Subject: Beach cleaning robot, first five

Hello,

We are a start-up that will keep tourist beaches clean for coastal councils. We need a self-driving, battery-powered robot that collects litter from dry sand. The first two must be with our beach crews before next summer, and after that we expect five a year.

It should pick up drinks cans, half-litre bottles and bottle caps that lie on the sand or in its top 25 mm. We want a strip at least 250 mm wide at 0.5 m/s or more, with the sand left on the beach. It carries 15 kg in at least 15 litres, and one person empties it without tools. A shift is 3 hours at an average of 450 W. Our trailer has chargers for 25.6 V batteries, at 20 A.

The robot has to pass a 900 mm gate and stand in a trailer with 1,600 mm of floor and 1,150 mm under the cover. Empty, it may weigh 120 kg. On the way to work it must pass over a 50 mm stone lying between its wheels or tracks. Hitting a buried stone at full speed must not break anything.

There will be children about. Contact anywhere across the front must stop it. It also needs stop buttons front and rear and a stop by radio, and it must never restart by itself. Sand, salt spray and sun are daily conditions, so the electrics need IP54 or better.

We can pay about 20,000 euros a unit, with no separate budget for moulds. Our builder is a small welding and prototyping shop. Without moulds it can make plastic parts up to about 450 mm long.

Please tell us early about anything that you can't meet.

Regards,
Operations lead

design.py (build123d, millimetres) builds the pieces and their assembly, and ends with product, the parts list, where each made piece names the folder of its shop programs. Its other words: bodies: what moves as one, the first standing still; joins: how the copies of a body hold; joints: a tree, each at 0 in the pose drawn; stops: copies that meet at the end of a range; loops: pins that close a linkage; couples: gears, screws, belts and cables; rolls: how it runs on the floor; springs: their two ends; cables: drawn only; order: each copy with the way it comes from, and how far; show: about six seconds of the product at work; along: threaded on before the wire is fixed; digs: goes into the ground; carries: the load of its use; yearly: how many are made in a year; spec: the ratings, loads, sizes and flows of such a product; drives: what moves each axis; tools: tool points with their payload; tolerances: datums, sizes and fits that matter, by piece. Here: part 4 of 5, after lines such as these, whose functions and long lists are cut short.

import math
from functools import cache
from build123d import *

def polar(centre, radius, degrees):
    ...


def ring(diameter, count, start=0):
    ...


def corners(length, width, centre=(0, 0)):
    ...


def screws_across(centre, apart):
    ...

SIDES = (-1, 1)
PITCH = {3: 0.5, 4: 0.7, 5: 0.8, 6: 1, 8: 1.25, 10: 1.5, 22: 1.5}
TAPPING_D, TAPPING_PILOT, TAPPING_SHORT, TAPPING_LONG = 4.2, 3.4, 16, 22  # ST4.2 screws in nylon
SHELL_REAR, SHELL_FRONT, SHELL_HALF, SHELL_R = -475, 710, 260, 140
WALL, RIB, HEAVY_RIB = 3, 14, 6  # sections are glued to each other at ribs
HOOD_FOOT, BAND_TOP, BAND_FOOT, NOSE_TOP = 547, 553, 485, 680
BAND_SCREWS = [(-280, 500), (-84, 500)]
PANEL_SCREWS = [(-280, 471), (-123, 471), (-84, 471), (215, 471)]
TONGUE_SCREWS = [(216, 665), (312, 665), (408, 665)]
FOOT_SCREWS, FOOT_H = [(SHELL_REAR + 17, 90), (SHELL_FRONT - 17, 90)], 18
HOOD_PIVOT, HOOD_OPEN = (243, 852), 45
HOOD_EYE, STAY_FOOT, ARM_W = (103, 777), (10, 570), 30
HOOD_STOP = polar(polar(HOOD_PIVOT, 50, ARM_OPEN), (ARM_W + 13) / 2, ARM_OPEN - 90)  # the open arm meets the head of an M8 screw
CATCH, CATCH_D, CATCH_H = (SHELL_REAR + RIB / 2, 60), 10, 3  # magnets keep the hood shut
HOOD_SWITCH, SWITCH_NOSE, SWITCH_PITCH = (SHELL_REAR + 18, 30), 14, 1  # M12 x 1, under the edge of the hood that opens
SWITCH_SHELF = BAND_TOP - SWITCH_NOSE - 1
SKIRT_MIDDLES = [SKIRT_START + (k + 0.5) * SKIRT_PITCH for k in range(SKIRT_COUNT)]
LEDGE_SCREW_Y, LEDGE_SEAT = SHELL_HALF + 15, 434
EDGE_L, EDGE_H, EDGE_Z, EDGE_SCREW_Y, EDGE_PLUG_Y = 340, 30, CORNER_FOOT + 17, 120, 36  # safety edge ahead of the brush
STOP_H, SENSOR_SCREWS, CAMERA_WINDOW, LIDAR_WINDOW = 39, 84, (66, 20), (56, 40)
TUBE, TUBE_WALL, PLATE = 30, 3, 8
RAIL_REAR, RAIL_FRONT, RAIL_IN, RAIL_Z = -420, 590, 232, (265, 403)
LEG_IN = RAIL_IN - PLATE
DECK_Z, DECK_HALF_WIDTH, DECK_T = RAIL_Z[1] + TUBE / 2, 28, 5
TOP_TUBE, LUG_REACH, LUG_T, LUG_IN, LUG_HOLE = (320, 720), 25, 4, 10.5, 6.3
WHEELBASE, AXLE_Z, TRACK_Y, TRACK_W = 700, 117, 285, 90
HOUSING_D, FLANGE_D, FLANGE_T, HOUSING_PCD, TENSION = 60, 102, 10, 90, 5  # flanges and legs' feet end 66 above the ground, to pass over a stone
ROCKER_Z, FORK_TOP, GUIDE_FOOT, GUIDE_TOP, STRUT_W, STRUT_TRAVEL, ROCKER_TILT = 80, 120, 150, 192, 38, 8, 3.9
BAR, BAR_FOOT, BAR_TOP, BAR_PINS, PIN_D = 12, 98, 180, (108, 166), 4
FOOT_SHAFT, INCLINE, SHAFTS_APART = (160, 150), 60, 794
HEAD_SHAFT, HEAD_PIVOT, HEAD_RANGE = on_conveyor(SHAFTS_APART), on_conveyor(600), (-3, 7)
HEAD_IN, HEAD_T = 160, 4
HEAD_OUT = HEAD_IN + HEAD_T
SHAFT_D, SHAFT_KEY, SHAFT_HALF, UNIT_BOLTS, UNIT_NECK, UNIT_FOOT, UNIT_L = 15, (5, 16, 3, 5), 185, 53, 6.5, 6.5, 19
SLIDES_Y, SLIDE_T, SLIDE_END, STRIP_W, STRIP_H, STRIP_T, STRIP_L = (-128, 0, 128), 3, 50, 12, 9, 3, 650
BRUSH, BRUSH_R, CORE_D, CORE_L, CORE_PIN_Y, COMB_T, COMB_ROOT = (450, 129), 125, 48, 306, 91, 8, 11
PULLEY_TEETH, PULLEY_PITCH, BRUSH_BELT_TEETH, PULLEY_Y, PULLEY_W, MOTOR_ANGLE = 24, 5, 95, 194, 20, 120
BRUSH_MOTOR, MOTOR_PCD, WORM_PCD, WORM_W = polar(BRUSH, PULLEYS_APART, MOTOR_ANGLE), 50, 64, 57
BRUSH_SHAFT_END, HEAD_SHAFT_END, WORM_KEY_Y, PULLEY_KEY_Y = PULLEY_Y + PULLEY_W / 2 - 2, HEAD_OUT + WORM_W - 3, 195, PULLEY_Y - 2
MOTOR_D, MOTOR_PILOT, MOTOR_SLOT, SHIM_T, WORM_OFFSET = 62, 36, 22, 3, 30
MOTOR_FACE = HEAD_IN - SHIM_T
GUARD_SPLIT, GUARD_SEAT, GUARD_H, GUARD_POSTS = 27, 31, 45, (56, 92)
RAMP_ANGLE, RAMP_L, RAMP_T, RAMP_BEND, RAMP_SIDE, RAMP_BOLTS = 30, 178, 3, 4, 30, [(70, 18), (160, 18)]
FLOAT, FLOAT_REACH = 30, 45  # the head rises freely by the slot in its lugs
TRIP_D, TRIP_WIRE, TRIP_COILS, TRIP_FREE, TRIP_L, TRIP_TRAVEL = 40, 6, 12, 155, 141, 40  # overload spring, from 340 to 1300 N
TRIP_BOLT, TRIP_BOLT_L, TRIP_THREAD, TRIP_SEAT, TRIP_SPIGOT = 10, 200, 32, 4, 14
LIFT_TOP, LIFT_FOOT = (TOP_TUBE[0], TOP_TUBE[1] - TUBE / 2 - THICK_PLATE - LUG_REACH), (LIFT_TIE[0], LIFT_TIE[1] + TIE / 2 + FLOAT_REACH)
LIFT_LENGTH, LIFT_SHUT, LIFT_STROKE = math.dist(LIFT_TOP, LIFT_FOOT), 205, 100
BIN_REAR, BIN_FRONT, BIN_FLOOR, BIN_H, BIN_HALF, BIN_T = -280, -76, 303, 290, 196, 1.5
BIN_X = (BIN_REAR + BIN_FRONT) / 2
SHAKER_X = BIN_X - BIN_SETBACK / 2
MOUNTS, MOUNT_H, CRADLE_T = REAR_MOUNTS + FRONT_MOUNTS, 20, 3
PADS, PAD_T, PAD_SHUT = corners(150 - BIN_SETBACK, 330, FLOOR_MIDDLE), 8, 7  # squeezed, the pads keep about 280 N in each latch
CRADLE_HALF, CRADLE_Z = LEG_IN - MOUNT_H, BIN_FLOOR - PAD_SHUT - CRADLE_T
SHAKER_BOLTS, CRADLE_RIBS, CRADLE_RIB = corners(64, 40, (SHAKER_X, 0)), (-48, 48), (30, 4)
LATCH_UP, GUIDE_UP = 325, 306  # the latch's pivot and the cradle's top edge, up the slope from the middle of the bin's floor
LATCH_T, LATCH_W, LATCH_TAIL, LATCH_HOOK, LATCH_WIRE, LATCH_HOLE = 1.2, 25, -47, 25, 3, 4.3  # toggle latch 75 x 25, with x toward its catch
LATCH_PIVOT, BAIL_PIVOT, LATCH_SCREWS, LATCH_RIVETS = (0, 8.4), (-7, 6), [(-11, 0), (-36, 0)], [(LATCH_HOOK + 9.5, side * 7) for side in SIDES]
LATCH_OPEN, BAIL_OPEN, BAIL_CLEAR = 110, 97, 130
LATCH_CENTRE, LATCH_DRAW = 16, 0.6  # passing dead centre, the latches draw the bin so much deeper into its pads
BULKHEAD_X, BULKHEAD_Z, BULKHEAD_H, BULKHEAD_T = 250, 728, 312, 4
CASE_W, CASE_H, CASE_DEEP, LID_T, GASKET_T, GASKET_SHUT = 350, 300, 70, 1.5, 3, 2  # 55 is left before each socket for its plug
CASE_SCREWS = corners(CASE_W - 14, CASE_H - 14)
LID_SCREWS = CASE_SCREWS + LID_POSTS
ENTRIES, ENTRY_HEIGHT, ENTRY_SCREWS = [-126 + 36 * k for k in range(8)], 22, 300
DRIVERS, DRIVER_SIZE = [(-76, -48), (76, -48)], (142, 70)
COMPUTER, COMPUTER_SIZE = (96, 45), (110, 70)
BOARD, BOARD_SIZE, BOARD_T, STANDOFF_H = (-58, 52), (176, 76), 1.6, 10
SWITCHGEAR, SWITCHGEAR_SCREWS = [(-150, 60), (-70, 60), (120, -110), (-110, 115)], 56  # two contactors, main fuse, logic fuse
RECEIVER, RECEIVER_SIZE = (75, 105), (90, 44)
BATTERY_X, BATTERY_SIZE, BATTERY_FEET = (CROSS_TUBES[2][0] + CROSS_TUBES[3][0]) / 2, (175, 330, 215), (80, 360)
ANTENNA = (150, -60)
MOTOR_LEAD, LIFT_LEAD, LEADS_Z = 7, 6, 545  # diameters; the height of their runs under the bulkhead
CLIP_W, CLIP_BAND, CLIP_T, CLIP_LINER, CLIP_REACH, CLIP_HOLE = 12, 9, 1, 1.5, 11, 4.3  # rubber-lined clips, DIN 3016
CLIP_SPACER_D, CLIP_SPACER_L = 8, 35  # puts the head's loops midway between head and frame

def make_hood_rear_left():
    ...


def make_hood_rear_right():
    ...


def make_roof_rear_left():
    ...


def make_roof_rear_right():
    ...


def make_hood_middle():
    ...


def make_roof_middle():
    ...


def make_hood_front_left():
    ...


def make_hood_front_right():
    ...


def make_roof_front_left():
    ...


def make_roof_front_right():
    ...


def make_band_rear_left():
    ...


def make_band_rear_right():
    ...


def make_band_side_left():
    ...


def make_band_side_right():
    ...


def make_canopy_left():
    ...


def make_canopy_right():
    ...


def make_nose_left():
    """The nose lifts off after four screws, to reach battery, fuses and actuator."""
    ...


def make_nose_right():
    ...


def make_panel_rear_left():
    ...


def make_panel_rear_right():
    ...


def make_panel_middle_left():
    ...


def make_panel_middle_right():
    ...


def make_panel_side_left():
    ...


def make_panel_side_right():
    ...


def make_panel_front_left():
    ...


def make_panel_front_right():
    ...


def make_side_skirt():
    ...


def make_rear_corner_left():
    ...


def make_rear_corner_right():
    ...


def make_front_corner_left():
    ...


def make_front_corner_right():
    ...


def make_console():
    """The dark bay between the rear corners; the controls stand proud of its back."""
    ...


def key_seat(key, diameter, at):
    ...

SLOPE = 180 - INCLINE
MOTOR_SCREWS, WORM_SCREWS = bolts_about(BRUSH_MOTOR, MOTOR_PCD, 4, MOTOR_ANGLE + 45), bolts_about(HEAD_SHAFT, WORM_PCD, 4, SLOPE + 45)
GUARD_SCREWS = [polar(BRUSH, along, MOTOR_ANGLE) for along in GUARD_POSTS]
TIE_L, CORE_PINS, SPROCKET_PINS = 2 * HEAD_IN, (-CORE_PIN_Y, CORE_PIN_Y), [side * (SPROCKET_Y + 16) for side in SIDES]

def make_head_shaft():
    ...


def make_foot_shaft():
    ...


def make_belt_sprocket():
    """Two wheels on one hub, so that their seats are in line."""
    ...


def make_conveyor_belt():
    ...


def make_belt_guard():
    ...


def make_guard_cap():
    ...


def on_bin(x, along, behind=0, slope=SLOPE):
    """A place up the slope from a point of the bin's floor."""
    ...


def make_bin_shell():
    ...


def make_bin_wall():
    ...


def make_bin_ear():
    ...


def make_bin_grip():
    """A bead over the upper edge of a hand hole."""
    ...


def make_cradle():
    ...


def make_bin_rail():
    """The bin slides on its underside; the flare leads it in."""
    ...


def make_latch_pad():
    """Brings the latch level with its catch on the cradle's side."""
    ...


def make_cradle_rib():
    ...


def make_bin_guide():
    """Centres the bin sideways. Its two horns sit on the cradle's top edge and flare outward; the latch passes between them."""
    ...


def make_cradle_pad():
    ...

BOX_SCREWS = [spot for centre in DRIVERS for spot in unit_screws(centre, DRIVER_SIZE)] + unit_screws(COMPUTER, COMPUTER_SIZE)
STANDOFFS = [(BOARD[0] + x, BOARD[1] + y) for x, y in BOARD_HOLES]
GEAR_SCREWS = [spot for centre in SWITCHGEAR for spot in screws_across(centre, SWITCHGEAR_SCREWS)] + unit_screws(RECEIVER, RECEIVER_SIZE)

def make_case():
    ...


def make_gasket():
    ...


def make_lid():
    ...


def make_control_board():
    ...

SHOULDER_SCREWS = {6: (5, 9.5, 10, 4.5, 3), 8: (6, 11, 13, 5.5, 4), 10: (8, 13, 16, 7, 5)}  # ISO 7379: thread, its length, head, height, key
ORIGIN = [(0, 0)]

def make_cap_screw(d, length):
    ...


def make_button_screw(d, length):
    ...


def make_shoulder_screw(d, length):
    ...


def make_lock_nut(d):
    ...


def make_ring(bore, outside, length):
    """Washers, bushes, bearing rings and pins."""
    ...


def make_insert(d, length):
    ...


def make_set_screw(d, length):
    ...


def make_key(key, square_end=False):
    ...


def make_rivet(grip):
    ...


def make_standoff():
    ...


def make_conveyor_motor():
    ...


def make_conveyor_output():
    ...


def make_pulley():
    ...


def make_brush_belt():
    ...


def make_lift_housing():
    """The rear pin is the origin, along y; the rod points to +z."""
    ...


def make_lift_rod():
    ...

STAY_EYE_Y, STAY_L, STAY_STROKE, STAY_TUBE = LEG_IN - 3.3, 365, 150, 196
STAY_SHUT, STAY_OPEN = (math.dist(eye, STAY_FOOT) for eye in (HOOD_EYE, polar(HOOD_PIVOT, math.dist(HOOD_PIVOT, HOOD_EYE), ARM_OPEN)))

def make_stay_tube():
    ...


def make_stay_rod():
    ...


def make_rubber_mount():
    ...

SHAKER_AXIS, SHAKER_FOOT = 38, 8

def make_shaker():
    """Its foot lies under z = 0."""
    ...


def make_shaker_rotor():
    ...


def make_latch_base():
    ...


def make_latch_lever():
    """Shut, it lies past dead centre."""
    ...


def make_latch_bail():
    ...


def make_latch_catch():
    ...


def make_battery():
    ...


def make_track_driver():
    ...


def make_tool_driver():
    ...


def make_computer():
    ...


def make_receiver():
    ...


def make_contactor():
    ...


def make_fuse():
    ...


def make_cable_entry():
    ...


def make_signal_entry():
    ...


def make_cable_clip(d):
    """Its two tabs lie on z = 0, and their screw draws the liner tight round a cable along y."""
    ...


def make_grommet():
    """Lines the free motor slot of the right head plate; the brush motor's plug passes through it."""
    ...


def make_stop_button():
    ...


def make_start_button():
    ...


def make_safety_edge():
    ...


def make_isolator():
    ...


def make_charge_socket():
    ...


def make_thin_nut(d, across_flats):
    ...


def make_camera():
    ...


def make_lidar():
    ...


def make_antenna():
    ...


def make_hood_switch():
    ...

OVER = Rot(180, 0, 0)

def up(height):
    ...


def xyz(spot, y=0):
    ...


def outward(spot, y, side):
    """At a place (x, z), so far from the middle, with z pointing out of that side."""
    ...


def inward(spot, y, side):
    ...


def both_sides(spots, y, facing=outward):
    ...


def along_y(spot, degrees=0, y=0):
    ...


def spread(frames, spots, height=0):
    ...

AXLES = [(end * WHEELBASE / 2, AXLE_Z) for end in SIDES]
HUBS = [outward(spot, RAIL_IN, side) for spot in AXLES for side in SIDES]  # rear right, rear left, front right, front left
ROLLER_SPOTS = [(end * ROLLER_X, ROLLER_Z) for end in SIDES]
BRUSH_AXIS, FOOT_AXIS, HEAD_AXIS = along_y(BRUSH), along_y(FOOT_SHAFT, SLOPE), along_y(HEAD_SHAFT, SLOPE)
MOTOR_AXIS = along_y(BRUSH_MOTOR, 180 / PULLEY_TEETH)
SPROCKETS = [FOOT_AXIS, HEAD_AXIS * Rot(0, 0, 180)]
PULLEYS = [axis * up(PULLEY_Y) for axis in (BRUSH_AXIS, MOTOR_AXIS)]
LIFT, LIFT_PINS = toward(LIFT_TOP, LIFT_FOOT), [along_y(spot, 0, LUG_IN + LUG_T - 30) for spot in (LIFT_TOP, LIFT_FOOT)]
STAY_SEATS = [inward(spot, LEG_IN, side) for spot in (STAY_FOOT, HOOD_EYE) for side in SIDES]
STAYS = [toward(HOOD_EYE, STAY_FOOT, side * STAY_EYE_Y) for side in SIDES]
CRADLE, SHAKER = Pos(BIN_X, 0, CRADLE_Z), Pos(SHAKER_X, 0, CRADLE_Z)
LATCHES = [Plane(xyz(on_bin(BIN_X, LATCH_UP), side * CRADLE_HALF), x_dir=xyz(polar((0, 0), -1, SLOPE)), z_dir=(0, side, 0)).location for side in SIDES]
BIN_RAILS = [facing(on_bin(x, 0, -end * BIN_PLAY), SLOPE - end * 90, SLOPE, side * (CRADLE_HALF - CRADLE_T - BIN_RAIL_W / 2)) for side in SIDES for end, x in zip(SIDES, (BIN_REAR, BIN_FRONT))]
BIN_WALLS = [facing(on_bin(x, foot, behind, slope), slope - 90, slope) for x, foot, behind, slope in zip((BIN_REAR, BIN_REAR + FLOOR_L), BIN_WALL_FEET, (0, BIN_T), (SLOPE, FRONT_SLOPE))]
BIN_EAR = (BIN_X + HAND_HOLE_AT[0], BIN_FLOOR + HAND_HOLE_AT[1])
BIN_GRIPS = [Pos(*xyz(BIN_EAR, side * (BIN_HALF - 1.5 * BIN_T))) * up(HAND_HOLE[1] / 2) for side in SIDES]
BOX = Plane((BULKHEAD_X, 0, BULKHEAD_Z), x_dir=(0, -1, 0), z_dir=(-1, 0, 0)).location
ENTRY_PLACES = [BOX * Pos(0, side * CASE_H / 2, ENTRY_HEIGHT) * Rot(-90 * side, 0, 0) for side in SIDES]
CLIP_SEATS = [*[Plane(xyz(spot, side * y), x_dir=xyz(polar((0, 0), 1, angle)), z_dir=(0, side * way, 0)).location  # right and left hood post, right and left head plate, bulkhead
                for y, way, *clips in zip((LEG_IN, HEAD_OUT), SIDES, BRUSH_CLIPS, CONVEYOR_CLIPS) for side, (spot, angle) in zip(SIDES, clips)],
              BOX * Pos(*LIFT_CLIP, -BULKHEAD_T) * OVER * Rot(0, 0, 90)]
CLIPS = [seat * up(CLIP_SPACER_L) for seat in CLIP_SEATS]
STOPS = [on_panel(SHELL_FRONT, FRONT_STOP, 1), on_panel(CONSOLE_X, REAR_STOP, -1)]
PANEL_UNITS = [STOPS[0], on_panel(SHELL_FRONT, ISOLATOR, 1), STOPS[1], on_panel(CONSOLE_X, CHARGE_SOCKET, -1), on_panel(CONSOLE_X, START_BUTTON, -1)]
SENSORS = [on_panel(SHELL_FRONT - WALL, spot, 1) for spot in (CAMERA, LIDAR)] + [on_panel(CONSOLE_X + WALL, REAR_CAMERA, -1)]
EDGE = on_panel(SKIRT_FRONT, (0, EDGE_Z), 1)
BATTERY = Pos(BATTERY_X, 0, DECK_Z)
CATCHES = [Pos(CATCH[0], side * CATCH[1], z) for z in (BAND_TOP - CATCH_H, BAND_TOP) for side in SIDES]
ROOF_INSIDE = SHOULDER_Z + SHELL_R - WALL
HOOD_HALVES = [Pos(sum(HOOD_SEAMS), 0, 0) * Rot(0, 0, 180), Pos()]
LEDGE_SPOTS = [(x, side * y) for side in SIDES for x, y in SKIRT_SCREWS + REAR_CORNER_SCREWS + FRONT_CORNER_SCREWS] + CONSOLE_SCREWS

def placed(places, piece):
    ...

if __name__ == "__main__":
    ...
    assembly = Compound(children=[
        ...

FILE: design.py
        *placed([outward(spot, HEAD_OUT, 1) for spot in MOTOR_SCREWS], make_cap_screw(5, 16)),  # Brush motor screw
        *placed([axis * key_seat(SHAFT_KEY, SHAFT_D, at).location for axis, at in ((BRUSH_AXIS, PULLEY_KEY_Y), (MOTOR_AXIS, PULLEY_KEY_Y), (HEAD_AXIS, WORM_KEY_Y))], make_key(SHAFT_KEY)),  # Shaft key
        *placed(PULLEYS, make_pulley()),  # Pulley
        *placed([pulley * Pos(SHAFT_D / 2 + SHAFT_KEY[0] - SHAFT_KEY[2] + 6, 0, 0) * Rot(0, 90, 0) for pulley in PULLEYS], make_set_screw(4, 6)),  # Pulley set screw
        along_y(BRUSH, MOTOR_ANGLE, PULLEY_Y) * make_brush_belt(),  # Brush belt-1
        along_y(BRUSH, MOTOR_ANGLE, HEAD_OUT) * make_belt_guard(),  # Belt guard-1
        along_y(BRUSH, MOTOR_ANGLE, HEAD_OUT) * make_guard_cap(),  # Guard cap-1
        *placed([outward(spot, HEAD_OUT + GUARD_SEAT, 1) for spot in GUARD_SCREWS], make_cap_screw(4, 35)),  # Guard screw
        FOOT_AXIS * make_foot_shaft(),  # Foot shaft-1
        HEAD_AXIS * make_head_shaft(),  # Head shaft-1
        *placed(SPROCKETS, make_belt_sprocket()),  # Belt sprocket
        *placed([place * Pos(0, 15, z) * Rot(90, 0, 0) for place in SPROCKETS for z in SPROCKET_PINS], make_ring(2.4, PIN_D, 30)),  # Sprocket pin
        FOOT_AXIS * make_conveyor_belt(),  # Conveyor belt-1
        HEAD_AXIS * up(HEAD_OUT) * Rot(0, 0, 90) * make_conveyor_motor(),  # Conveyor motor-1
        HEAD_AXIS * up(HEAD_OUT) * make_conveyor_output(),  # Conveyor motor output-1
        *placed([inward(spot, HEAD_IN, 1) for spot in WORM_SCREWS], make_button_screw(5, 12)),  # Conveyor motor screw
        LIFT * make_lift_housing(),  # Lift housing-1
        LIFT * up(LIFT_LENGTH - LIFT_SHUT) * make_lift_rod(),  # Lift rod-1
        *placed(LIFT_PINS, make_shoulder_screw(6, 30)),  # Lift pin
        *placed([pin * OVER for pin in LIFT_PINS], make_lock_nut(5)),  # Lift nut
        CRADLE * make_cradle(),  # Cradle-1
        *placed(BIN_RAILS, make_bin_rail()),  # Bin rail
        *placed([SHAKER * Plane((x + CRADLE_RIB[1] / 2, 0, 0), x_dir=(0, 1, 0), z_dir=(-1, 0, 0)).location for x in CRADLE_RIBS], make_cradle_rib()),  # Cradle rib
        *placed(spread([CRADLE], PADS, CRADLE_T), make_cradle_pad()),  # Cradle pad
        *placed([Plane(xyz(on_bin(BIN_X, GUIDE_UP), side * (CRADLE_HALF - CRADLE_T)), x_dir=xyz(polar((0, 0), 1, SLOPE)), z_dir=(0, -side, 0)).location for side in SIDES], make_bin_guide()),  # Bin guide
        *placed(both_sides(MOUNTS, CRADLE_HALF), make_rubber_mount()),  # Rubber mount
        *placed(both_sides(MOUNTS, CRADLE_HALF - CRADLE_T, inward), make_button_screw(6, 8)),  # Cradle screw
        *placed(both_sides(MOUNTS, RAIL_IN), make_lock_nut(6)),  # Mount nut
        SHAKER * Rot(0, 0, 180) * make_shaker(),  # Shaker-1
        SHAKER * up(-SHAKER_AXIS) * make_shaker_rotor(),  # Shaker rotor-1
        *placed(spread([up(CRADLE_Z + CRADLE_T)], SHAKER_BOLTS), make_button_screw(5, 10)),  # Shaker screw
        *placed(LATCHES, make_latch_catch()),  # Latch catch
        *placed(spread(LATCHES, LATCH_RIVETS, LATCH_T), make_rivet(LATCH_T + CRADLE_T)),  # Latch rivet
        *placed(spread(LATCHES, ORIGIN, BIN_HALF - CRADLE_HALF), make_latch_pad()),  # Latch pad
        *placed(LATCHES, make_latch_base()),  # Latch base
        *placed(LATCHES, make_latch_lever()),  # Latch lever
        *placed(LATCHES, make_latch_bail()),  # Latch bail
        *placed(spread(LATCHES, LATCH_SCREWS, LATCH_T), make_button_screw(4, 8)),  # Latch screw
        Pos(BIN_X, 0, BIN_FLOOR) * make_bin_shell(),  # Bin shell-1
        *placed(BIN_WALLS, make_bin_wall()),  # Bin wall
        *placed(both_sides([BIN_EAR], BIN_HALF - BIN_T, inward), make_bin_ear()),  # Bin ear
        *placed(BIN_GRIPS, make_bin_grip()),  # Bin grip
        BATTERY * make_battery(),  # Battery-1
        *placed(spread([BATTERY], corners(*BATTERY_FEET), PLATE), make_cap_screw(6, 16)),  # Battery screw
        BOX * make_case(),  # Case-1
        BOX * up(CASE_DEEP) * make_gasket(),  # Gasket-1
        BOX * up(CASE_DEEP + GASKET_SHUT) * make_lid(),  # Lid-1
        *placed([place * OVER for place in spread([BOX], CASE_SCREWS, -BULKHEAD_T)] + spread([BOX], LID_SCREWS, CASE_DEEP + GASKET_SHUT + LID_T), make_button_screw(TAPPING_D, TAPPING_SHORT)),  # Case screw
        ENTRY_PLACES[0] * make_cable_entry(),  # Cable entry-1
        ENTRY_PLACES[1] * make_signal_entry(),  # Signal entry-1
        *placed(spread(ENTRY_PLACES, screws_across((0, 0), ENTRY_SCREWS), 5), make_button_screw(TAPPING_D, TAPPING_SHORT)),  # Entry screw
        *placed(CLIP_SEATS, make_ring(CLIP_HOLE, CLIP_SPACER_D, CLIP_SPACER_L)),  # Clip spacer
        *placed(CLIPS[:4], make_cable_clip(MOTOR_LEAD)),  # Cable clip
        CLIPS[4] * make_cable_clip(LIFT_LEAD),  # Lift cable clip-1
        *placed(spread(CLIPS[:2], ORIGIN, CLIP_T), make_cap_screw(4, 45)),  # Long clip screw
        *placed(spread(CLIPS[2:], ORIGIN, CLIP_T), make_cap_screw(4, 40)),  # Clip screw
        along_y(BRUSH_MOTOR, MOTOR_ANGLE, -HEAD_OUT) * make_grommet(),  # Grommet-1
        BOX * Pos(*DRIVERS[0]) * make_track_driver(),  # Track driver-1
        BOX * Pos(*DRIVERS[1]) * make_tool_driver(),  # Tool driver-1
        BOX * Pos(*COMPUTER) * make_computer(),  # Computer-1
        *placed(spread([BOX], STANDOFFS), make_standoff()),  # Standoff
        BOX * Pos(*BOARD, STANDOFF_H) * make_control_board(),  # Control board-1
        *placed(spread([BOX], STANDOFFS, STANDOFF_H + BOARD_T), make_cap_screw(3, 6)),  # Board screw
        *placed([place * OVER for place in spread([BOX], SWITCHGEAR[:2], -BULKHEAD_T)], make_contactor()),  # Contactor
        BOX * Pos(*SWITCHGEAR[2], -BULKHEAD_T) * OVER * make_fuse(),  # Main fuse-1
        BOX * Pos(*SWITCHGEAR[3], -BULKHEAD_T) * OVER * make_fuse(),  # Logic fuse-1
        BOX * Pos(*RECEIVER, -BULKHEAD_T) * OVER * make_receiver(),  # Receiver-1
        *placed(spread([BOX], BOX_SCREWS, 4) + [place * OVER for place in spread([BOX], GEAR_SCREWS, -BULKHEAD_T - 4)], make_cap_screw(4, 8)),  # Device screw
        *placed(STOPS, make_stop_button()),  # Stop button
        PANEL_UNITS[1] * make_isolator(),  # Isolator-1
        PANEL_UNITS[3] * make_charge_socket(),  # Charge socket-1
        PANEL_UNITS[4] * make_start_button(),  # Start button-1
        *placed([place * up(-WALL) * OVER for place in PANEL_UNITS], make_thin_nut(22, 27)),  # Panel nut
        *placed(SENSORS[::2], make_camera()),  # Camera
        SENSORS[1] * make_lidar(),  # Lidar-1
        EDGE * make_safety_edge(),  # Safety edge-1
        *placed(spread(SENSORS, screws_across((0, 0), SENSOR_SCREWS), WALL) + spread([EDGE * OVER], screws_across((0, 0), 2 * EDGE_SCREW_Y), WALL), make_button_screw(4, 10)),  # Sensor screw
        Pos(*ANTENNA, ROOF_INSIDE) * make_antenna(),  # Antenna-1
        Pos(*HOOD_SWITCH, SWITCH_SHELF) * make_hood_switch(),  # Hood switch-1
        Pos(*HOOD_SWITCH, SWITCH_SHELF + HEAVY_RIB) * make_thin_nut(12, 18),  # Switch nut-1
        make_panel_rear_right(),  # Panel rear right-1
        make_panel_rear_left(),  # Panel rear left-1
        make_panel_middle_right(),  # Panel middle right-1
        make_panel_middle_left(),  # Panel middle left-1
        make_panel_side_right(),  # Panel side right-1
        make_panel_side_left(),  # Panel side left-1
        make_panel_front_right(),  # Panel front right-1
        make_panel_front_left(),  # Panel front left-1
        make_band_rear_right(),  # Band rear right-1
        make_band_rear_left(),  # Band rear left-1
        make_band_side_right(),  # Band side right-1
        make_band_side_left(),  # Band side left-1
        make_canopy_right(),  # Canopy right-1
        make_canopy_left(),  # Canopy left-1
        make_nose_right(),  # Nose right-1
        make_nose_left(),  # Nose left-1
        *placed(both_sides(PANEL_SCREWS, SHELL_HALF) + both_sides(BAND_SCREWS, SHELL_HALF), make_button_screw(5, 35)),  # Cover screw
        *placed(both_sides(TONGUE_SCREWS, SHELL_HALF), make_button_screw(TAPPING_D, TAPPING_SHORT)),  # Tongue screw
        *placed([Pos(x, side * y, DECK_Z) * OVER for side in SIDES for x, y in FOOT_SCREWS], make_button_screw(TAPPING_D, TAPPING_LONG)),  # Foot screw
        *placed([Pos(x, 0, 0) * Rot(0, 0, 90 - 90 * side) for side in SIDES for x in SKIRT_MIDDLES], make_side_skirt()),  # Side skirt
        make_rear_corner_right(),  # Rear corner right-1
        make_rear_corner_left(),  # Rear corner left-1
        make_front_corner_right(),  # Front corner right-1
        make_front_corner_left(),  # Front corner left-1
        make_console(),  # Console-1
        *placed(spread([up(LEDGE_SEAT)], LEDGE_SPOTS), make_button_screw(5, 16)),  # Ledge screw
        make_hood_rear_right(),  # Hood rear right-1
        make_hood_rear_left(),  # Hood rear left-1
        make_roof_rear_right(),  # Roof rear right-1
        make_roof_rear_left(),  # Roof rear left-1
        *placed(HOOD_HALVES, make_hood_middle()),  # Hood middle
        *placed(HOOD_HALVES, make_roof_middle()),  # Roof middle
        make_hood_front_right(),  # Hood front right-1
        make_hood_front_left(),  # Hood front left-1
        make_roof_front_right(),  # Roof front right-1
        make_roof_front_left(),  # Roof front left-1
        *placed(both_sides([HOOD_EYE], LEG_IN, inward), make_insert(5, 10)),  # Hood insert
        Pos(*HOOD_SWITCH, BAND_TOP) * make_ring(0, 6, 3),  # Hood magnet-1
        *placed(CATCHES, make_ring(0, CATCH_D, CATCH_H)),  # Catch magnet
        *placed(both_sides([HOOD_STOP], RAIL_IN), make_cap_screw(8, 8)),  # Hood stop
        *placed(both_sides([HOOD_PIVOT], RAIL_IN), make_shoulder_screw(8, 30)),  # Hood pivot
        *placed(STAYS, make_stay_tube()),  # Gas spring tube
        *placed(STAYS, make_stay_rod()),  # Gas spring rod
        *placed([seat * up(at) for seat in STAY_SEATS for at in (6.6, 8.3)], make_ring(6.4, 12, 1.6)),  # Stay washer
        *placed(STAY_SEATS, make_shoulder_screw(6, 10)),  # Stay pin
    ])


# The product

ALUMINIUM, SHEET_ALUMINIUM, STAINLESS = "aluminium 6061-T6", "aluminium 5052-H32", "stainless steel 316"
WHITE, NAVY, DARK, FRAME_GREY = "#eef1f6 paint", "#35435f paint", "#2c2f36 paint", "#6d6f6c paint"
HANDS = ("right", "left")
WHEELS = ("right sprocket", "left sprocket", "right idler", "left idler")
ROLLER_PAIRS = ("right rear rollers", "right front rollers", "left rear rollers", "left front rollers")
X, Y, Z = [1, 0, 0], [0, 1, 0], [0, 0, 1]
BACK, RIGHT, DOWN = [-1, 0, 0], [0, -1, 0], [0, 0, -1]
UP_SLOPE, BEHIND_SLOPE, DOWN_RAMP = (xyz(polar((0, 0), 1, angle)) for angle in (SLOPE, SLOPE + 90, -RAMP_ANGLE))
LIFT_WAY = xyz([(b - a) / LIFT_LENGTH for a, b in zip(LIFT_TOP, LIFT_FOOT)])
STAY_WAY = xyz([(b - a) / STAY_SHUT for a, b in zip(HOOD_EYE, STAY_FOOT)])


def handed(*names):
    return [f"{name} {hand}" for name in names for hand in HANDS]


def made(material, finish, *names):
    return {name: {"folder": name.lower().replace(" ", "_"), "material": material, "finish": finish} for name in names}


def bought(what, material, finish, grams, **more):
    return {"bought": what, "material": material, "finish": finish, "grams": grams, **more}


def tapped(d, spots, start, end, male=False, pitch=None):
    return [{"male": male, "d": d, "pitch": pitch or PITCH[d], "from": [*spot, start], "to": [*spot, end]} for spot in spots]


def shoulder_screw(d, length, grams):
    thread, run = SHOULDER_SCREWS[d][:2]
    return bought(f"shoulder screw {d} x {length}, M{thread}, ISO 7379, stainless", STAINLESS, "bright steel", grams, threads=tapped(thread, ORIGIN, 0, -run, True))


def spring_pin(length):
    return bought(f"slotted spring pin ISO 8752 4 x {length}, stainless", "stainless spring steel 301", "bright steel", 2)


def panel_part(what, finish, grams):
    return bought(what, "PA6", finish, grams, threads=tapped(22, ORIGIN, 0, -16, True))


def standard(what, finish="stainless steel"):
    return {"bought": what, "finish": finish}


def each(name, *numbers):
    return [f"{name}-{n}" for n in numbers]


def batch(name, size, index=0):
    """The copies of a piece that belong to one of several like places."""
    return each(name, *range(index * size + 1, (index + 1) * size + 1))


def single(*names):
    return [f"{name}-1" for name in names]


def joined(how, copy, others):
    return [[copy, other, how] for other in others]


def chained(how, copies):
    return [[a, b, how] for a, b in zip(copies, copies[1:])]


def put(copies, way=None, travel=60, **more):
    return {"put": [copies] if isinstance(copies, str) else copies, **({"from": way, "travel": travel} if way else {}), **more}


def against(way):
    return [-v for v in way]


def way_of(place, local=(0, 0, 1)):
    return [round(v, 4) for v in (place * Pos(*local)).position - place.position]


def hinge(name, on, at, axis=Y, moves=None, **more):
    return {"name": name, "type": "hinge", "on": on, "moves": moves or name, "at": at, "axis": axis, **more}


def slide(name, on, at, axis, limits, moves=None, **more):
    return {"name": name, "type": "slide", "on": on, "moves": moves or name, "at": at, "axis": axis, "range": limits, **more}

def lift_travel(degrees):
    """How far the actuator extends, or shortens if negative, when the head is raised by an angle."""
    arm = [b - a for a, b in zip(HEAD_PIVOT, LIFT_FOOT)]
    return round(math.dist(LIFT_TOP, polar(HEAD_PIVOT, math.hypot(*arm), math.degrees(math.atan2(arm[1], arm[0])) + degrees)) - LIFT_LENGTH, 1)


TRACK_MOTOR = "brushless gear motor 24 V 350 W, right-angle planetary gearbox 50:1, hollow shaft 20, Hall sensors, spring brake 2 N m with latching hand release, IP65"
BRUSH_DRIVE = "brushless planetary gear motor 24 V 150 W, 12:1, 250 rpm, 4.5 N m, Hall sensors, IP65"
WORM_DRIVE = "brushless worm gear motor 24 V 100 W, 40:1, 75 rpm, 8 N m, hollow shaft 15, Hall sensors, IP65"
ACTUATOR = f"electric linear actuator 24 V, 1500 N, 6 mm/s, stroke {LIFT_STROKE}, self-locking, settable end switches and potentiometer, IP66"
VIBRATOR = "brushless vibration motor 24 V 30 W, 3000 rpm, 300 N, IP66"
FLANGE_UNIT = "oval flanged bearing unit SSUFL002, stainless, sealed, shaft 15, bolts 53 apart"
GAS_SPRING = f"gas spring with eyes 6/15, stroke {STAY_STROKE}, length {STAY_L}, 50 N, stainless"
TOGGLE = "toggle latch 75 x 25, wire bail, stainless, 750 N"
ROLLER_BEARING = "flanged ball bearing F6900-2RS, 10 x 22 x 6, flange 25 x 1.5, stainless"

PIECES = {
    **made(ALUMINIUM, FRAME_GREY, "Rail", "Cross tube", "Post", "Deck", "Top tube", "Bulkhead", "Battery bar", "Outrigger", "Tow eye"),
    **made(ALUMINIUM, FRAME_GREY, "Rear leg", "Middle leg", "Front leg", "Doubler", "Hood post", "Jack lug", "Lift lug", "Float lug", "Lift yoke", "Tie", "Brace"),
    **made(SHEET_ALUMINIUM, FRAME_GREY, "Head plate", "Belt slide", "Cowl", "Boot"),
    **made(ALUMINIUM, "anodised aluminium", "Bearing housing", "Bearing spacer", "Axle spacer", "Hub", "Clamp plate", "Rocker", "Latch pad"),
    **made(SHEET_ALUMINIUM, "anodised aluminium", "Cradle", "Cradle rib", "Bin rail", "Bin shell", "Bin wall", "Bin ear", "Lid", "Motor shim"),
    **made(STAINLESS, "stainless steel", "Drive axle", "Idler axle", "Hub washer", "Strut bar", "Roller spacer", "Ramp", "Ramp bar", "Pivot rod", "Brush shaft", "Foot shaft", "Head shaft"),
    **made(STAINLESS, "stainless steel", "Roller sleeve", "Skid", "Trip cap"),
    **made("stainless steel 304", "blackened steel", "Strut spring", "Trip spring"),
    **made("acetal (POM)", "white plastic", "Roller", "Pivot sleeve", "Trip guide"),
    **made("PA12", "white plastic", "Wheel", "Strut guide", "Fork", "Belt sprocket", "Brush core", "Bin guide", "Bin grip", "Case"),
    **made("PA12", DARK, "Belt guard", "Guard cap", "Stripper", "Console"),
    **made("PA12", WHITE, "Side skirt", "Hood middle", "Roof middle", *handed("Panel rear", "Panel middle", "Panel side", "Panel front", "Rear corner", "Front corner", "Hood rear", "Roof rear", "Hood front", "Roof front")),
    **made("PA12", NAVY, *handed("Band rear", "Band side", "Canopy", "Nose")),
    **made("TPU", "black rubber", "Brush comb"),
    **made("rubber EPDM", "black rubber", "Cradle pad"),
    **made("foam", "black foam", "Gasket"),
    **made("FR4", "green", "Control board"),
    **{name: standard("BEARING 6204") for name in ("Axle bearing outer", "Axle bearing inner")},
    "Roller bearing outer": bought(ROLLER_BEARING, "stainless steel", "bright steel", 7), "Roller bearing inner": bought(ROLLER_BEARING, "stainless steel", "bright steel", 3),
    **{name: standard("ISO4762 M6x30") for name in ("Housing screw", "Jack screw")},
    "Guide screw": standard("ISO4762 M5x16"),
    **{name: standard("ISO7040 M5") for name in ("Ramp nut", "Lift nut")},
    **{name: standard("ISO7040 M6") for name in ("Unit nut", "Mount nut", "Rocker nut")},
    **{name: standard(f"TAPPING {TAPPING_D}x{TAPPING_SHORT}") for name in ("Entry screw", "Case screw", "Stripper screw", "Tongue screw")},
    **{name: standard(f"TAPPING {TAPPING_D}x{TAPPING_LONG}") for name in ("Comb screw", "Foot screw")},
    "Guide washer": standard("ISO7089 M5"), "Switch nut": standard("ISO4035 M12x1"), "Latch screw": standard("ISO7380 M4x8"), "Latch rivet": standard("RIVET 4x4.2"),
    **{name: standard("ISO7089 M6") for name in ("Wheel washer", "Stay washer")},
    "Wheel screw": standard("ISO4762 M6x20", "black stainless steel"), "Ledge screw": standard("ISO7380 M5x16", "black stainless steel"), "Clamp bolt": standard("ISO4017 M6x25"),
    "Hub bolt": standard("ISO4017 M8x20"), "Rocker washer": standard("ISO7089 M8"), "Roller washer": standard("ISO7089 M8"), "Roller nut": standard("ISO7040 M8"),
    "Ramp screw": standard("ISO7380 M5x20"), "Rod screw": standard("ISO4762 M8x25"), "Ring set screw": standard("ISO4026 M4x4"),
    "Brush motor screw": standard("ISO4762 M5x16"), "Pulley set screw": standard("ISO4026 M4x6"), "Guard screw": standard("ISO4762 M4x35"), "Conveyor motor screw": standard("ISO7380 M5x12"),
    "Cradle screw": standard("ISO7380 M6x8"), "Shaker screw": standard("ISO7380 M5x10"), "Battery screw": standard("ISO4762 M6x16"),
    "Board screw": standard("ISO4762 M3x6"), "Device screw": standard("ISO4762 M4x8"), "Sensor screw": standard("ISO7380 M4x10"), "Cover screw": standard("ISO7380 M5x35"),
    "Hood insert": standard("INSERT M5x10", "brass"), "Hood magnet": standard("MAGNET 6x3", "nickel"), "Catch magnet": standard("MAGNET 10x3", "nickel"), "Hood stop": standard("ISO4762 M8x8"),
    "Roller screw": shoulder_screw(10, 60, 52), "Rocker pin": shoulder_screw(8, 40, 23), "Lift pin": shoulder_screw(6, 30, 11), "Hood pivot": shoulder_screw(8, 30, 19), "Stay pin": shoulder_screw(6, 10, 6),
    "Strut pin": spring_pin(36), "Core pin": spring_pin(40), "Sprocket pin": spring_pin(30),
    "Unit screw": bought("cup square bolt with short neck M6 x 20, ISO 8678, stainless A4", STAINLESS, "bright steel", 7, threads=tapped(6, ORIGIN, -5, -20, True)),
    "Shaft seal": bought("rotary shaft seal 30 x 40 x 7, type AS, nbr", "rubber", "black rubber", 9),
    "Bore circlip": bought("bore circlip DIN 472 47 x 1.75, groove 49.5 x 1.85", "stainless spring steel 301", "bright steel", 6.5),
    "Shaft circlip": bought("shaft circlip DIN 471 20 x 1.2, groove 19 x 1.3", "stainless spring steel 301", "bright steel", 1.3),
    "Axle key": bought("parallel key DIN6885 AB 8 x 7 x 30, stainless", STAINLESS, "bright steel", 13),
    "Gear key": bought("parallel key DIN6885 A 6 x 6 x 50, stainless", STAINLESS, "bright steel", 14),
    "Wheel sleeve": bought("knurled compression limiter 6.4 x 10 x 8, stainless", STAINLESS, "bright steel", 3),
    "Guide sleeve": bought("knurled compression limiter 5.3 x 8 x 8, stainless", STAINLESS, "bright steel", 1.8),
    "Trip bolt": bought("hexagon bolt with shank M10 x 200, ISO 4014, stainless A4", STAINLESS, "bright steel", 132, threads=tapped(TRIP_BOLT, ORIGIN, TRIP_THREAD - TRIP_BOLT_L, -TRIP_BOLT_L, True)),
    "Wear strip": bought(f"clip-on wear strip of UHMW polyethylene for a bar of {SLIDE_T}, {STRIP_L} long", "HDPE", "white plastic", 54),
    "Shaft key": bought("parallel key DIN6885 A 5 x 5 x 16, stainless", STAINLESS, "bright steel", 3),
    "Rocker bush": bought("plain bush 8 x 10 x 20, plastic", "PA6", "dark grey plastic", 0.8),
    "Track": bought("rubber track belt 90 x 50 x 40, cords 4.5 under its inner face, with centre drive lugs", "rubber", "#2e3138 rubber", 3700, flexible=True),
    **{name: bought(TRACK_MOTOR, "aluminium and steel", "black paint", 5200, threads=tapped(6, ring(HOUSING_PCD, 4, 45), 0, -16)) for name in handed("Track motor")},
    "Track motor output": bought(TRACK_MOTOR, "steel", "bright steel", 600),
    "Brush motor": bought(BRUSH_DRIVE, "aluminium and steel", "black paint", 1700, threads=tapped(5, ring(MOTOR_PCD, 4, 45), 0, -11)),
    "Brush motor shaft": bought(BRUSH_DRIVE, "steel", "bright steel", 150),
    "Conveyor motor": bought(WORM_DRIVE, "aluminium and steel", "black paint", 1800, threads=tapped(5, ring(WORM_PCD, 4, 45), 0, 11)),
    "Conveyor motor output": bought(WORM_DRIVE, "steel", "bright steel", 300),
    "Lift housing": bought(ACTUATOR, "aluminium and zinc", "aluminium", 720), "Lift rod": bought(ACTUATOR, "stainless steel", "chrome", 280),
    "Shaker": bought(VIBRATOR, "aluminium", "blue paint", 700, threads=tapped(5, [(x - SHAKER_X, y) for x, y in SHAKER_BOLTS], 0, -SHAKER_FOOT)),
    "Shaker rotor": bought(VIBRATOR, "steel", "bright steel", 340),
    "Flange unit": bought(FLANGE_UNIT, "stainless steel", "bright steel", 120),
    "Flange unit ring": bought(FLANGE_UNIT, "stainless steel", "bright steel", 30, threads=[{"male": False, "d": 4, "pitch": PITCH[4], "from": [0, 11, UNIT_L - 3], "to": [0, SHAFT_D / 2, UNIT_L - 3]}]),
    "Pulley": bought("timing pulley HTD 5M, 24 teeth, 15 mm belt, bore 15, keyway", "aluminium", "aluminium", 45, threads=[{"male": False, "d": 4, "pitch": PITCH[4], "from": [16, 0, 0], "to": [9.8, 0, 0]}]),
    "Brush belt": bought("timing belt HTD 5M, 15 wide, endless, 475 long, 95 teeth", "rubber", "black rubber", 24, flexible=True),
    "Conveyor belt": bought("slotted polyurethane conveyor belt with drive lugs, 310 wide, 1849 long, 6 scoop cleats 55 high, closed by a hinge pin", "TPU", "#2f5d9b rubber", 2350, flexible=True),
    "Gas spring tube": bought(GAS_SPRING, "stainless steel", "black paint", 90), "Gas spring rod": bought(GAS_SPRING, "stainless steel", "chrome", 47),
    "Rubber mount": bought("chloroprene anti-vibration mount 25 x 20, M6 stud 18 long and M6 hole 6 deep, stainless plates", "steel and bonded rubber", "black", 28, threads=tapped(6, ORIGIN, 0, 6) + tapped(6, ORIGIN, MOUNT_H, MOUNT_H + 18, True)),
    **{f"Latch {part}": bought(TOGGLE, "stainless steel", "bright steel", grams) for part, grams in (("base", 9), ("lever", 12), ("bail", 6))},
    "Latch catch": bought("catch plate for toggle latch 75, 25 wide, stainless, 1000 N", "stainless steel", "bright steel", 5),
    "Battery": bought("LiFePO4 battery 25.6 V 60 Ah, with protection board (BMS), thermistor and fused charging port, IP65", "ABS", "#22262b plastic", 12000),
    "Track driver": bought("dual brushless motor driver 24 V, 2 x 20 A, 40 A peak, CAN, brake outputs", "aluminium", "black paint", 420),
    "Tool driver": bought("four-channel motor driver 24 V, 4 x 10 A, 20 A peak, CAN, fused", "aluminium", "black paint", 400),
    "Computer": bought("vision computer 15 W, isolated 9 to 36 V input, CAN, satellite receiver and inertial unit", "aluminium", "dark grey paint", 450),
    "Contactor": bought("sealed contactor 100 A dc, coil 24 V 3 W", "PA6", "black plastic", 180),
    "Main fuse": bought("sealed fuse holder with fuse 80 A 32 V", "PA6", "red plastic", 70), "Logic fuse": bought("sealed fuse holder with fuse 5 A 32 V", "PA6", "red plastic", 60),
    "Cable entry": bought("split cable entry frame with slit grommets, 8 cables to 10.5, IP65", "PA6", "grey plastic", 55),
    "Signal entry": bought("split cable entry frame with slit grommets, 11 cables to 5.5, IP65", "PA6", "grey plastic", 55),
    **{name: bought(f"rubber-lined cable clip DIN 3016, {d} x {CLIP_BAND}, stainless A4 and EPDM", STAINLESS, "bright steel", 3) for name, d in (("Cable clip", MOTOR_LEAD), ("Lift cable clip", LIFT_LEAD))},
    "Clip spacer": bought(f"spacer sleeve {CLIP_HOLE} x {CLIP_SPACER_D} x {CLIP_SPACER_L}, anodised aluminium", "aluminium", "anodised aluminium", 3.4),
    "Clip screw": standard("ISO4762 M4x40"), "Long clip screw": standard("ISO4762 M4x45"),
    "Grommet": bought(f"oval grommet for a slot {MOTOR_SLOT + 2 * TENSION} x {MOTOR_SLOT} in a plate of {HEAD_T}, EPDM", "rubber EPDM", "black rubber", 2),
    "Receiver": bought("safety radio receiver 24 V 2 W with built-in aerial, stop contact and CAN, sold with its hand transmitter (stop, start, two sticks), IP65", "ABS", "dark grey plastic", 140),
    "Safety edge": bought(f"pressure-sensitive safety edge {EDGE_L} long on its carrier, NC contacts 24 V 1 A, IP67", "aluminium and bonded rubber", "black", 190, threads=tapped(4, screws_across((0, 0), 2 * EDGE_SCREW_Y), 0, 10)),
    "Start button": panel_part("push button 22 mm, momentary, flush, 1 NO, IP65", "green plastic", 35),
    "Standoff": bought("hexagon standoff M3 x 10, male and female", "brass", "nickel", 2, threads=tapped(3, ORIGIN, 0, -BULKHEAD_T, True) + tapped(3, ORIGIN, STANDOFF_H, STANDOFF_H - 7)),
    "Stop button": panel_part("emergency stop button 22 mm, 40 mm head, twist release, 2 NC, IP65", "red plastic", 55),
    "Isolator": panel_part("battery isolator switch 22 mm, 100 A 48 V, IP65", "black plastic", 90),
    "Charge socket": panel_part("charging socket 22 mm, 2 poles, 20 A, keyed, with cap, IP67", "black plastic", 30),
    "Panel nut": bought("panel nut M22 x 1.5", "PA6", "black plastic", 3, threads=tapped(22, ORIGIN, 0, 6)),
    "Camera": bought("stereo depth camera 5 V 2 W, range 6 m, IP65", "aluminium", "black paint", 110, threads=tapped(4, screws_across((0, 0), SENSOR_SCREWS), 0, -10)),
    "Lidar": bought("solid-state lidar 12 V 5 W, range 20 m, IP67", "aluminium", "black paint", 300, threads=tapped(4, screws_across((0, 0), SENSOR_SCREWS), 0, -10)),
    "Antenna": bought("active satellite antenna 3.3 V, self-adhesive", "ABS", "black plastic", 70),
    "Hood switch": bought("magnetic safety switch M12 x 1, 24 V 1 A, opens at a gap of 8", "stainless steel", "bright steel", 25, threads=tapped(12, ORIGIN, 0, SWITCH_NOSE, True, SWITCH_PITCH)),
}

HOOD_RINGS = [single("Hood front right", "Hood middle", *handed("Hood rear")) + ["Hood middle-2", "Hood front left-1"], single("Roof front right", "Roof middle", *handed("Roof rear")) + ["Roof middle-2", "Roof front left-1"]]
PANEL_ROWS = [single(*(f"Panel {place} {hand}" for place in ("rear", "middle", "side", "front"))) for hand in HANDS]
CANOPY_ROWS = [single(*(f"{name} {hand}" for name in ("Band rear", "Band side", "Canopy"))) for hand in HANDS]
AXLE_COPIES = each("Drive axle", 1, 2) + each("Idler axle", 1, 2)
LEGS = ("Rear leg", "Middle leg", "Front leg")

BODIES = {
    "frame": each("Rail", 1),
    **{name: [AXLE_COPIES[k], *batch("Axle bearing inner", 2, k), *batch("Wheel sleeve", 6, k), *batch("Wheel washer", 6, k), *batch("Wheel screw", 6, k),
              *(f"{piece}-{k + 1}" for piece in ("Shaft circlip", "Axle spacer", "Axle key", "Hub", "Hub washer", "Hub bolt", "Wheel")),
              *([f"Gear key-{k + 1}", f"Track motor output-{k + 1}"] if k < 2 else [])] for k, name in enumerate(WHEELS)},
    **{f"{hand} strut": [*batch("Strut pin", 2, k), *(f"{piece}-{k + 1}" for piece in ("Strut bar", "Fork", "Rocker pin", "Rocker washer", "Rocker nut"))] for k, hand in enumerate(HANDS)},
    **{f"{hand} rocker": [f"Rocker-{k + 1}", f"Rocker bush-{k + 1}", *batch("Roller bearing outer", 4, k)] for k, hand in enumerate(HANDS)},
    **{name: [*batch("Roller", 2, k), *batch("Roller sleeve", 2, k), *batch("Roller bearing inner", 2, k), *(f"Roller {piece}-{k + 1}" for piece in ("spacer", "screw", "washer", "nut"))] for k, name in enumerate(ROLLER_PAIRS)},
    "head": [*batch("Head plate", 2), *batch("Tie", 3), *batch("Belt slide", 3), *batch("Wear strip", 3), *batch("Float lug", 2), *batch("Ramp screw", 6), *batch("Ramp nut", 6), *batch("Pivot sleeve", 2), *batch("Flange unit", 5),
             *batch("Unit screw", 10), *batch("Unit nut", 10), *batch("Brush motor screw", 4), *batch("Guard screw", 2), *batch("Conveyor motor screw", 4), *batch("Skid", 2), *batch("Stripper screw", 6),
             *each("Clip spacer", 3, 4), *each("Cable clip", 3, 4), *batch("Clip screw", 2), "Grommet-1",
             *single("Brace", "Cowl", "Stripper", "Boot", "Ramp", "Ramp bar", "Brush motor", "Motor shim", "Brush belt", "Belt guard", "Guard cap", "Conveyor belt", "Conveyor motor")],
    "brush": [*single("Brush shaft", "Brush core", "Shaft key", "Pulley", "Pulley set screw"), *batch("Brush comb", 4), *batch("Comb screw", 16), *batch("Core pin", 2), *batch("Flange unit ring", 2), *batch("Ring set screw", 2)],
    "brush motor": ["Brush motor shaft-1", "Shaft key-2", "Pulley-2", "Pulley set screw-2"],
    "conveyor foot": ["Foot shaft-1", "Belt sprocket-1", *batch("Sprocket pin", 2), *each("Flange unit ring", 3, 4), *each("Ring set screw", 3, 4)],
    "conveyor": ["Head shaft-1", "Belt sprocket-2", *each("Sprocket pin", 3, 4), "Flange unit ring-5", "Ring set screw-5", "Shaft key-3", "Conveyor motor output-1"],
    "trip": [*single("Lift yoke", "Trip bolt", "Trip cap", "Lift pin", "Lift nut"), *batch("Lift lug", 2)], "float": ["Lift pin-2", "Lift nut-2"],
    "lift housing": ["Lift housing-1"], "lift": ["Lift rod-1"], "shaker": ["Shaker rotor-1"],
    "bin": ["Bin shell-1", *batch("Bin wall", 2), *batch("Bin ear", 2), *batch("Bin grip", 2), *batch("Latch pad", 2), *batch("Latch base", 2), *batch("Latch screw", 4)],
    **{f"{hand} latch {part}": [f"Latch {part}-{k + 1}"] for k, hand in enumerate(HANDS) for part in ("lever", "bail")},
    "hood": [*HOOD_RINGS[0], *HOOD_RINGS[1], *batch("Hood insert", 2), "Hood magnet-1", *batch("Catch magnet", 2, 1), *batch("Stay washer", 4, 1), *batch("Stay pin", 2, 1)],
    **{f"{hand} stay {part}": [f"Gas spring {part}-{k + 1}"] for k, hand in enumerate(HANDS) for part in ("rod", "tube")},
}

JOINS = [  # welds are TIG; machine screws without a lock nut are set in thread-locker, which also seals those in the bulkhead
    *[join for k in (1, 2) for join in (
        *joined("weld", f"Rail-{k}", each("Cross tube", 1, 2) + batch("Post", 2, k - 1) + [f"{leg}-{k}" for leg in LEGS]),
        *joined("weld", f"Rail-{k + 2}", each("Cross tube", 3, 4) + batch("Post", 2, k - 1) + [f"{plate}-{k}" for plate in (*LEGS, "Hood post", "Deck")]),
        *joined("weld", f"Hood post-{k}", single("Top tube", "Bulkhead")), [f"Jack lug-{k}", f"Front leg-{k}", "weld"], [f"Lift lug-{k}", "Lift yoke-1", "weld"],
        *joined("weld", f"Rail-{k + 2}", batch("Outrigger", 2, k - 1)), [f"Tow eye-{k}", "Cross tube-1", "weld"], [f"Tow eye-{k + 2}", f"Rail-{k}", "weld"],
        [f"Doubler-{2 * k - 1}", f"Rear leg-{k}", "weld"], [f"Doubler-{2 * k}", f"Front leg-{k}", "weld"], *joined("weld", f"Battery bar-{k}", each("Cross tube", 3, 4)),
        *joined("weld", f"Head plate-{k}", batch("Tie", 3) + single("Cowl", "Boot")), *joined("weld", f"Tie-{k}", batch("Belt slide", 3) + single("Brace")), [f"Float lug-{k}", "Tie-3", "weld"],
        [f"Bin wall-{k}", "Bin shell-1", "weld"], [f"Bin ear-{k}", "Bin shell-1", "weld"], [f"Bin grip-{k}", f"Bin ear-{k}", "glue"], [f"Latch pad-{k}", "Bin shell-1", "weld"], [f"Cradle rib-{k}", "Cradle-1", "weld"],
        *joined("glue", "Cradle-1", [*batch("Cradle pad", 2, k - 1), f"Bin guide-{k}"]), [f"Pivot sleeve-{k}", f"Head plate-{k}", "press"], *joined("press", f"Strut guide-{k}", batch("Guide sleeve", 4, k - 1)),
        *joined("press", f"Strut bar-{k}", batch("Strut pin", 2, k - 1)), [f"Strut pin-{2 * k - 1}", f"Fork-{k}", "press"],
        *joined("press", f"Rocker-{k}", [f"Rocker bush-{k}", *batch("Roller bearing outer", 4, k - 1)]),
        *joined("press", f"Core pin-{k}", single("Brush shaft", "Brush core")), *joined("press", f"Sprocket pin-{k}", ["Foot shaft-1", "Belt sprocket-1"]),
        *joined("press", f"Sprocket pin-{k + 2}", ["Head shaft-1", "Belt sprocket-2"]),
        [f"Hood insert-{k}", f"Hood front {HANDS[k - 1]}-1", "press"],  # melted in
        [f"Catch magnet-{k}", f"Band rear {HANDS[k - 1]}-1", "glue"], [f"Catch magnet-{k + 2}", f"Hood rear {HANDS[k - 1]}-1", "glue"],
        *chained("glue", PANEL_ROWS[k - 1]), *chained("glue", CANOPY_ROWS[k - 1]), *chained("glue", HOOD_RINGS[k - 1]))],
    *[join for k in range(4) for join in (
        *joined("press", f"Bearing housing-{k + 1}", [f"Shaft seal-{k + 1}", *batch("Axle bearing outer", 2, k)]), *joined("press", AXLE_COPIES[k], batch("Axle bearing inner", 2, k)),
        *joined("press", f"Wheel-{k + 1}", batch("Wheel sleeve", 6, k)), *[[sleeve, roller, "press"] for sleeve, roller in zip(batch("Roller sleeve", 2, k), batch("Roller", 2, k))],
        [f"Bore circlip-{k + 1}", f"Bearing housing-{k + 1}", "snap"], [f"Shaft circlip-{k + 1}", AXLE_COPIES[k], "snap"],
        [f"Hub bolt-{k + 1}", AXLE_COPIES[k], "glue"])],  # thread-locker; the key carries the torque
    ["Deck-1", "Deck-2", "weld"], *joined("weld", "Cradle-1", batch("Bin rail", 4)), ["Ramp bar-1", "Ramp-1", "weld"], ["Trip guide-1", "Top tube-1", "press"], ["Grommet-1", "Head plate-1", "snap"],
    *[[strip, bar, "clamp"] for strip, bar in zip(batch("Wear strip", 3), batch("Belt slide", 3))],
    ["Case-1", "Bulkhead-1", "glue"],  # bedded in sealant
    *[[right, left, "glue"] for right, left in (single(*handed(name)) for name in ("Panel rear", "Panel front", "Band rear", "Canopy", "Nose", "Roof front"))], ["Roof middle-1", "Roof middle-2", "glue"],
    *[[lower, upper, "glue"] for lower, upper in zip(*HOOD_RINGS)], ["Hood magnet-1", "Hood rear left-1", "glue"], ["Antenna-1", "Canopy right-1", "glue"],
]

OVER_CENTRE, UNLATCHED, UNHOOKED = ({f"{hand} latch {part}": angle for hand in HANDS for part, angle in zip(("lever", "bail"), angles)}
                                    for angles in ((LATCH_CENTRE, LATCH_CENTRE), (LATCH_OPEN, BAIL_OPEN), (LATCH_OPEN, BAIL_CLEAR)))
HANGING = {"trip": 0, "float.slide": 0, "float.turn": 0}  # the head hangs at the end of its slots, and the overload spring is at rest

JOINTS = [
    *[hinge(name, "frame", xyz(AXLES[k // 2], SIDES[k % 2] * TRACK_Y)) for k, name in enumerate(WHEELS)],
    *[joint for side, hand in zip(SIDES, HANDS) for joint in (
        slide(f"{hand} strut", "frame", [0, side * TRACK_Y, GUIDE_FOOT], Z, [0, STRUT_TRAVEL]),
        hinge(f"{hand} rocker", f"{hand} strut", [0, side * TRACK_Y, ROCKER_Z], range=[-ROCKER_TILT, ROCKER_TILT], after={f"{hand} strut": STRUT_TRAVEL}, holds_by="load"),
        *[hinge(f"{hand} {end} rollers", f"{hand} rocker", xyz(spot, side * TRACK_Y)) for end, spot in zip(("rear", "front"), ROLLER_SPOTS)])],
    hinge("head", "frame", xyz(HEAD_PIVOT), RIGHT, range=list(HEAD_RANGE), after=HANGING),
    slide("trip", "frame", xyz(TOP_TUBE), DOWN, [0, TRIP_TRAVEL]),
    {"name": "float", "type": "turn-slide", "on": "head", "moves": "float", "at": xyz(LIFT_FOOT), "axis": DOWN, "about": Y, "range": {"slide": [0, FLOAT]}, "holds_by": "load"},
    hinge("lift housing", "trip", xyz(LIFT_TOP)),
    slide("lift", "lift housing", xyz(LIFT_FOOT), LIFT_WAY, [lift_travel(angle) for angle in HEAD_RANGE[::-1]], after=HANGING),
    hinge("brush", "head", xyz(BRUSH)), hinge("brush motor", "head", xyz(BRUSH_MOTOR, MOTOR_FACE)),
    hinge("conveyor", "head", xyz(HEAD_SHAFT), RIGHT), hinge("conveyor foot", "head", xyz(FOOT_SHAFT), RIGHT),
    hinge("shaker", "frame", [SHAKER_X, 0, CRADLE_Z - SHAKER_AXIS]),
    # both gas springs press the open hood against its stops; shut, its weight and the magnets hold it
    hinge("hood", "frame", xyz(HOOD_PIVOT), range=[0, HOOD_OPEN], holds_by=["Gas spring tube-1", "Gas spring rod-1"]),
    *[joint for side, hand in zip(SIDES, HANDS) for joint in (
        hinge(f"{hand} stay rod", "frame", xyz(STAY_FOOT, side * STAY_EYE_Y)),
        slide(f"{hand} stay tube", f"{hand} stay rod", xyz(STAY_FOOT, side * STAY_EYE_Y), against(STAY_WAY), [0, STAY_OPEN - STAY_SHUT]))],
    slide("bin", "frame", [BIN_X, 0, BIN_FLOOR], UP_SLOPE, [-LATCH_DRAW, 360], after={"hood": HOOD_OPEN, **UNHOOKED}, comes_out=True, holds_by="hand"),
    *[joint for hand, latch in zip(HANDS, LATCHES) for joint in (
        hinge(f"{hand} latch lever", "bin", list((latch * Pos(*xyz(LATCH_PIVOT))).position), way_of(latch, Y), range=[0, LATCH_OPEN], after={"hood": HOOD_OPEN, f"{hand} latch bail": BAIL_CLEAR}, holds_by="hand"),
        hinge(f"{hand} latch bail", f"{hand} latch lever", list((latch * Pos(*xyz(BAIL_PIVOT))).position), way_of(latch, RIGHT), slack=True))],
]


def axle_steps(k):
    """Builds one bearing housing with its axle, and mounts it with its motor or clamp plate and its hub; the inboard inner ring is backed while the axle goes in."""
    n, out = k + 1, [0, SIDES[k % 2], 0]
    inner, key_way = against(out), way_of(HUBS[k], X)
    bearings = [[f"Axle bearing {part}-{2 * k + at}" for part in ("outer", "inner")] for at in (1, 2)]
    return [
        {"group": f"axle {n}", "steps": [put(f"Bearing housing-{n}"), put(f"Shaft seal-{n}", inner, 70), put(bearings[1], inner), put([f"Bearing spacer-{n}", f"Axle spacer-{n}"], inner), put(bearings[0], inner, 30), put(f"Bore circlip-{n}", inner, 20),
                                        put(AXLE_COPIES[k], out, 150), put(f"Shaft circlip-{n}", inner, 90), put([f"Axle key-{n}", *([f"Gear key-{n}"] if k < 2 else [])], key_way, 20)]},
        put(f"@axle {n}", out, 100),
        put([f"Track motor {HANDS[k]}-1", f"Track motor output-{n}"], inner, 85) if k < 2 else put(f"Clamp plate-{k - 1}", inner, 20),
        put(batch("Housing screw", 4, k), out) if k < 2 else put(batch("Clamp bolt", 4, k - 2), inner, 30),
        put(f"Hub-{n}", out), put(f"Hub washer-{n}", out, 20), put(f"Hub bolt-{n}", out, 30)]


def sleeved(copy, sleeves, way):
    return {"group": copy.lower(), "steps": [put(copy), put(sleeves, way, 40)]}
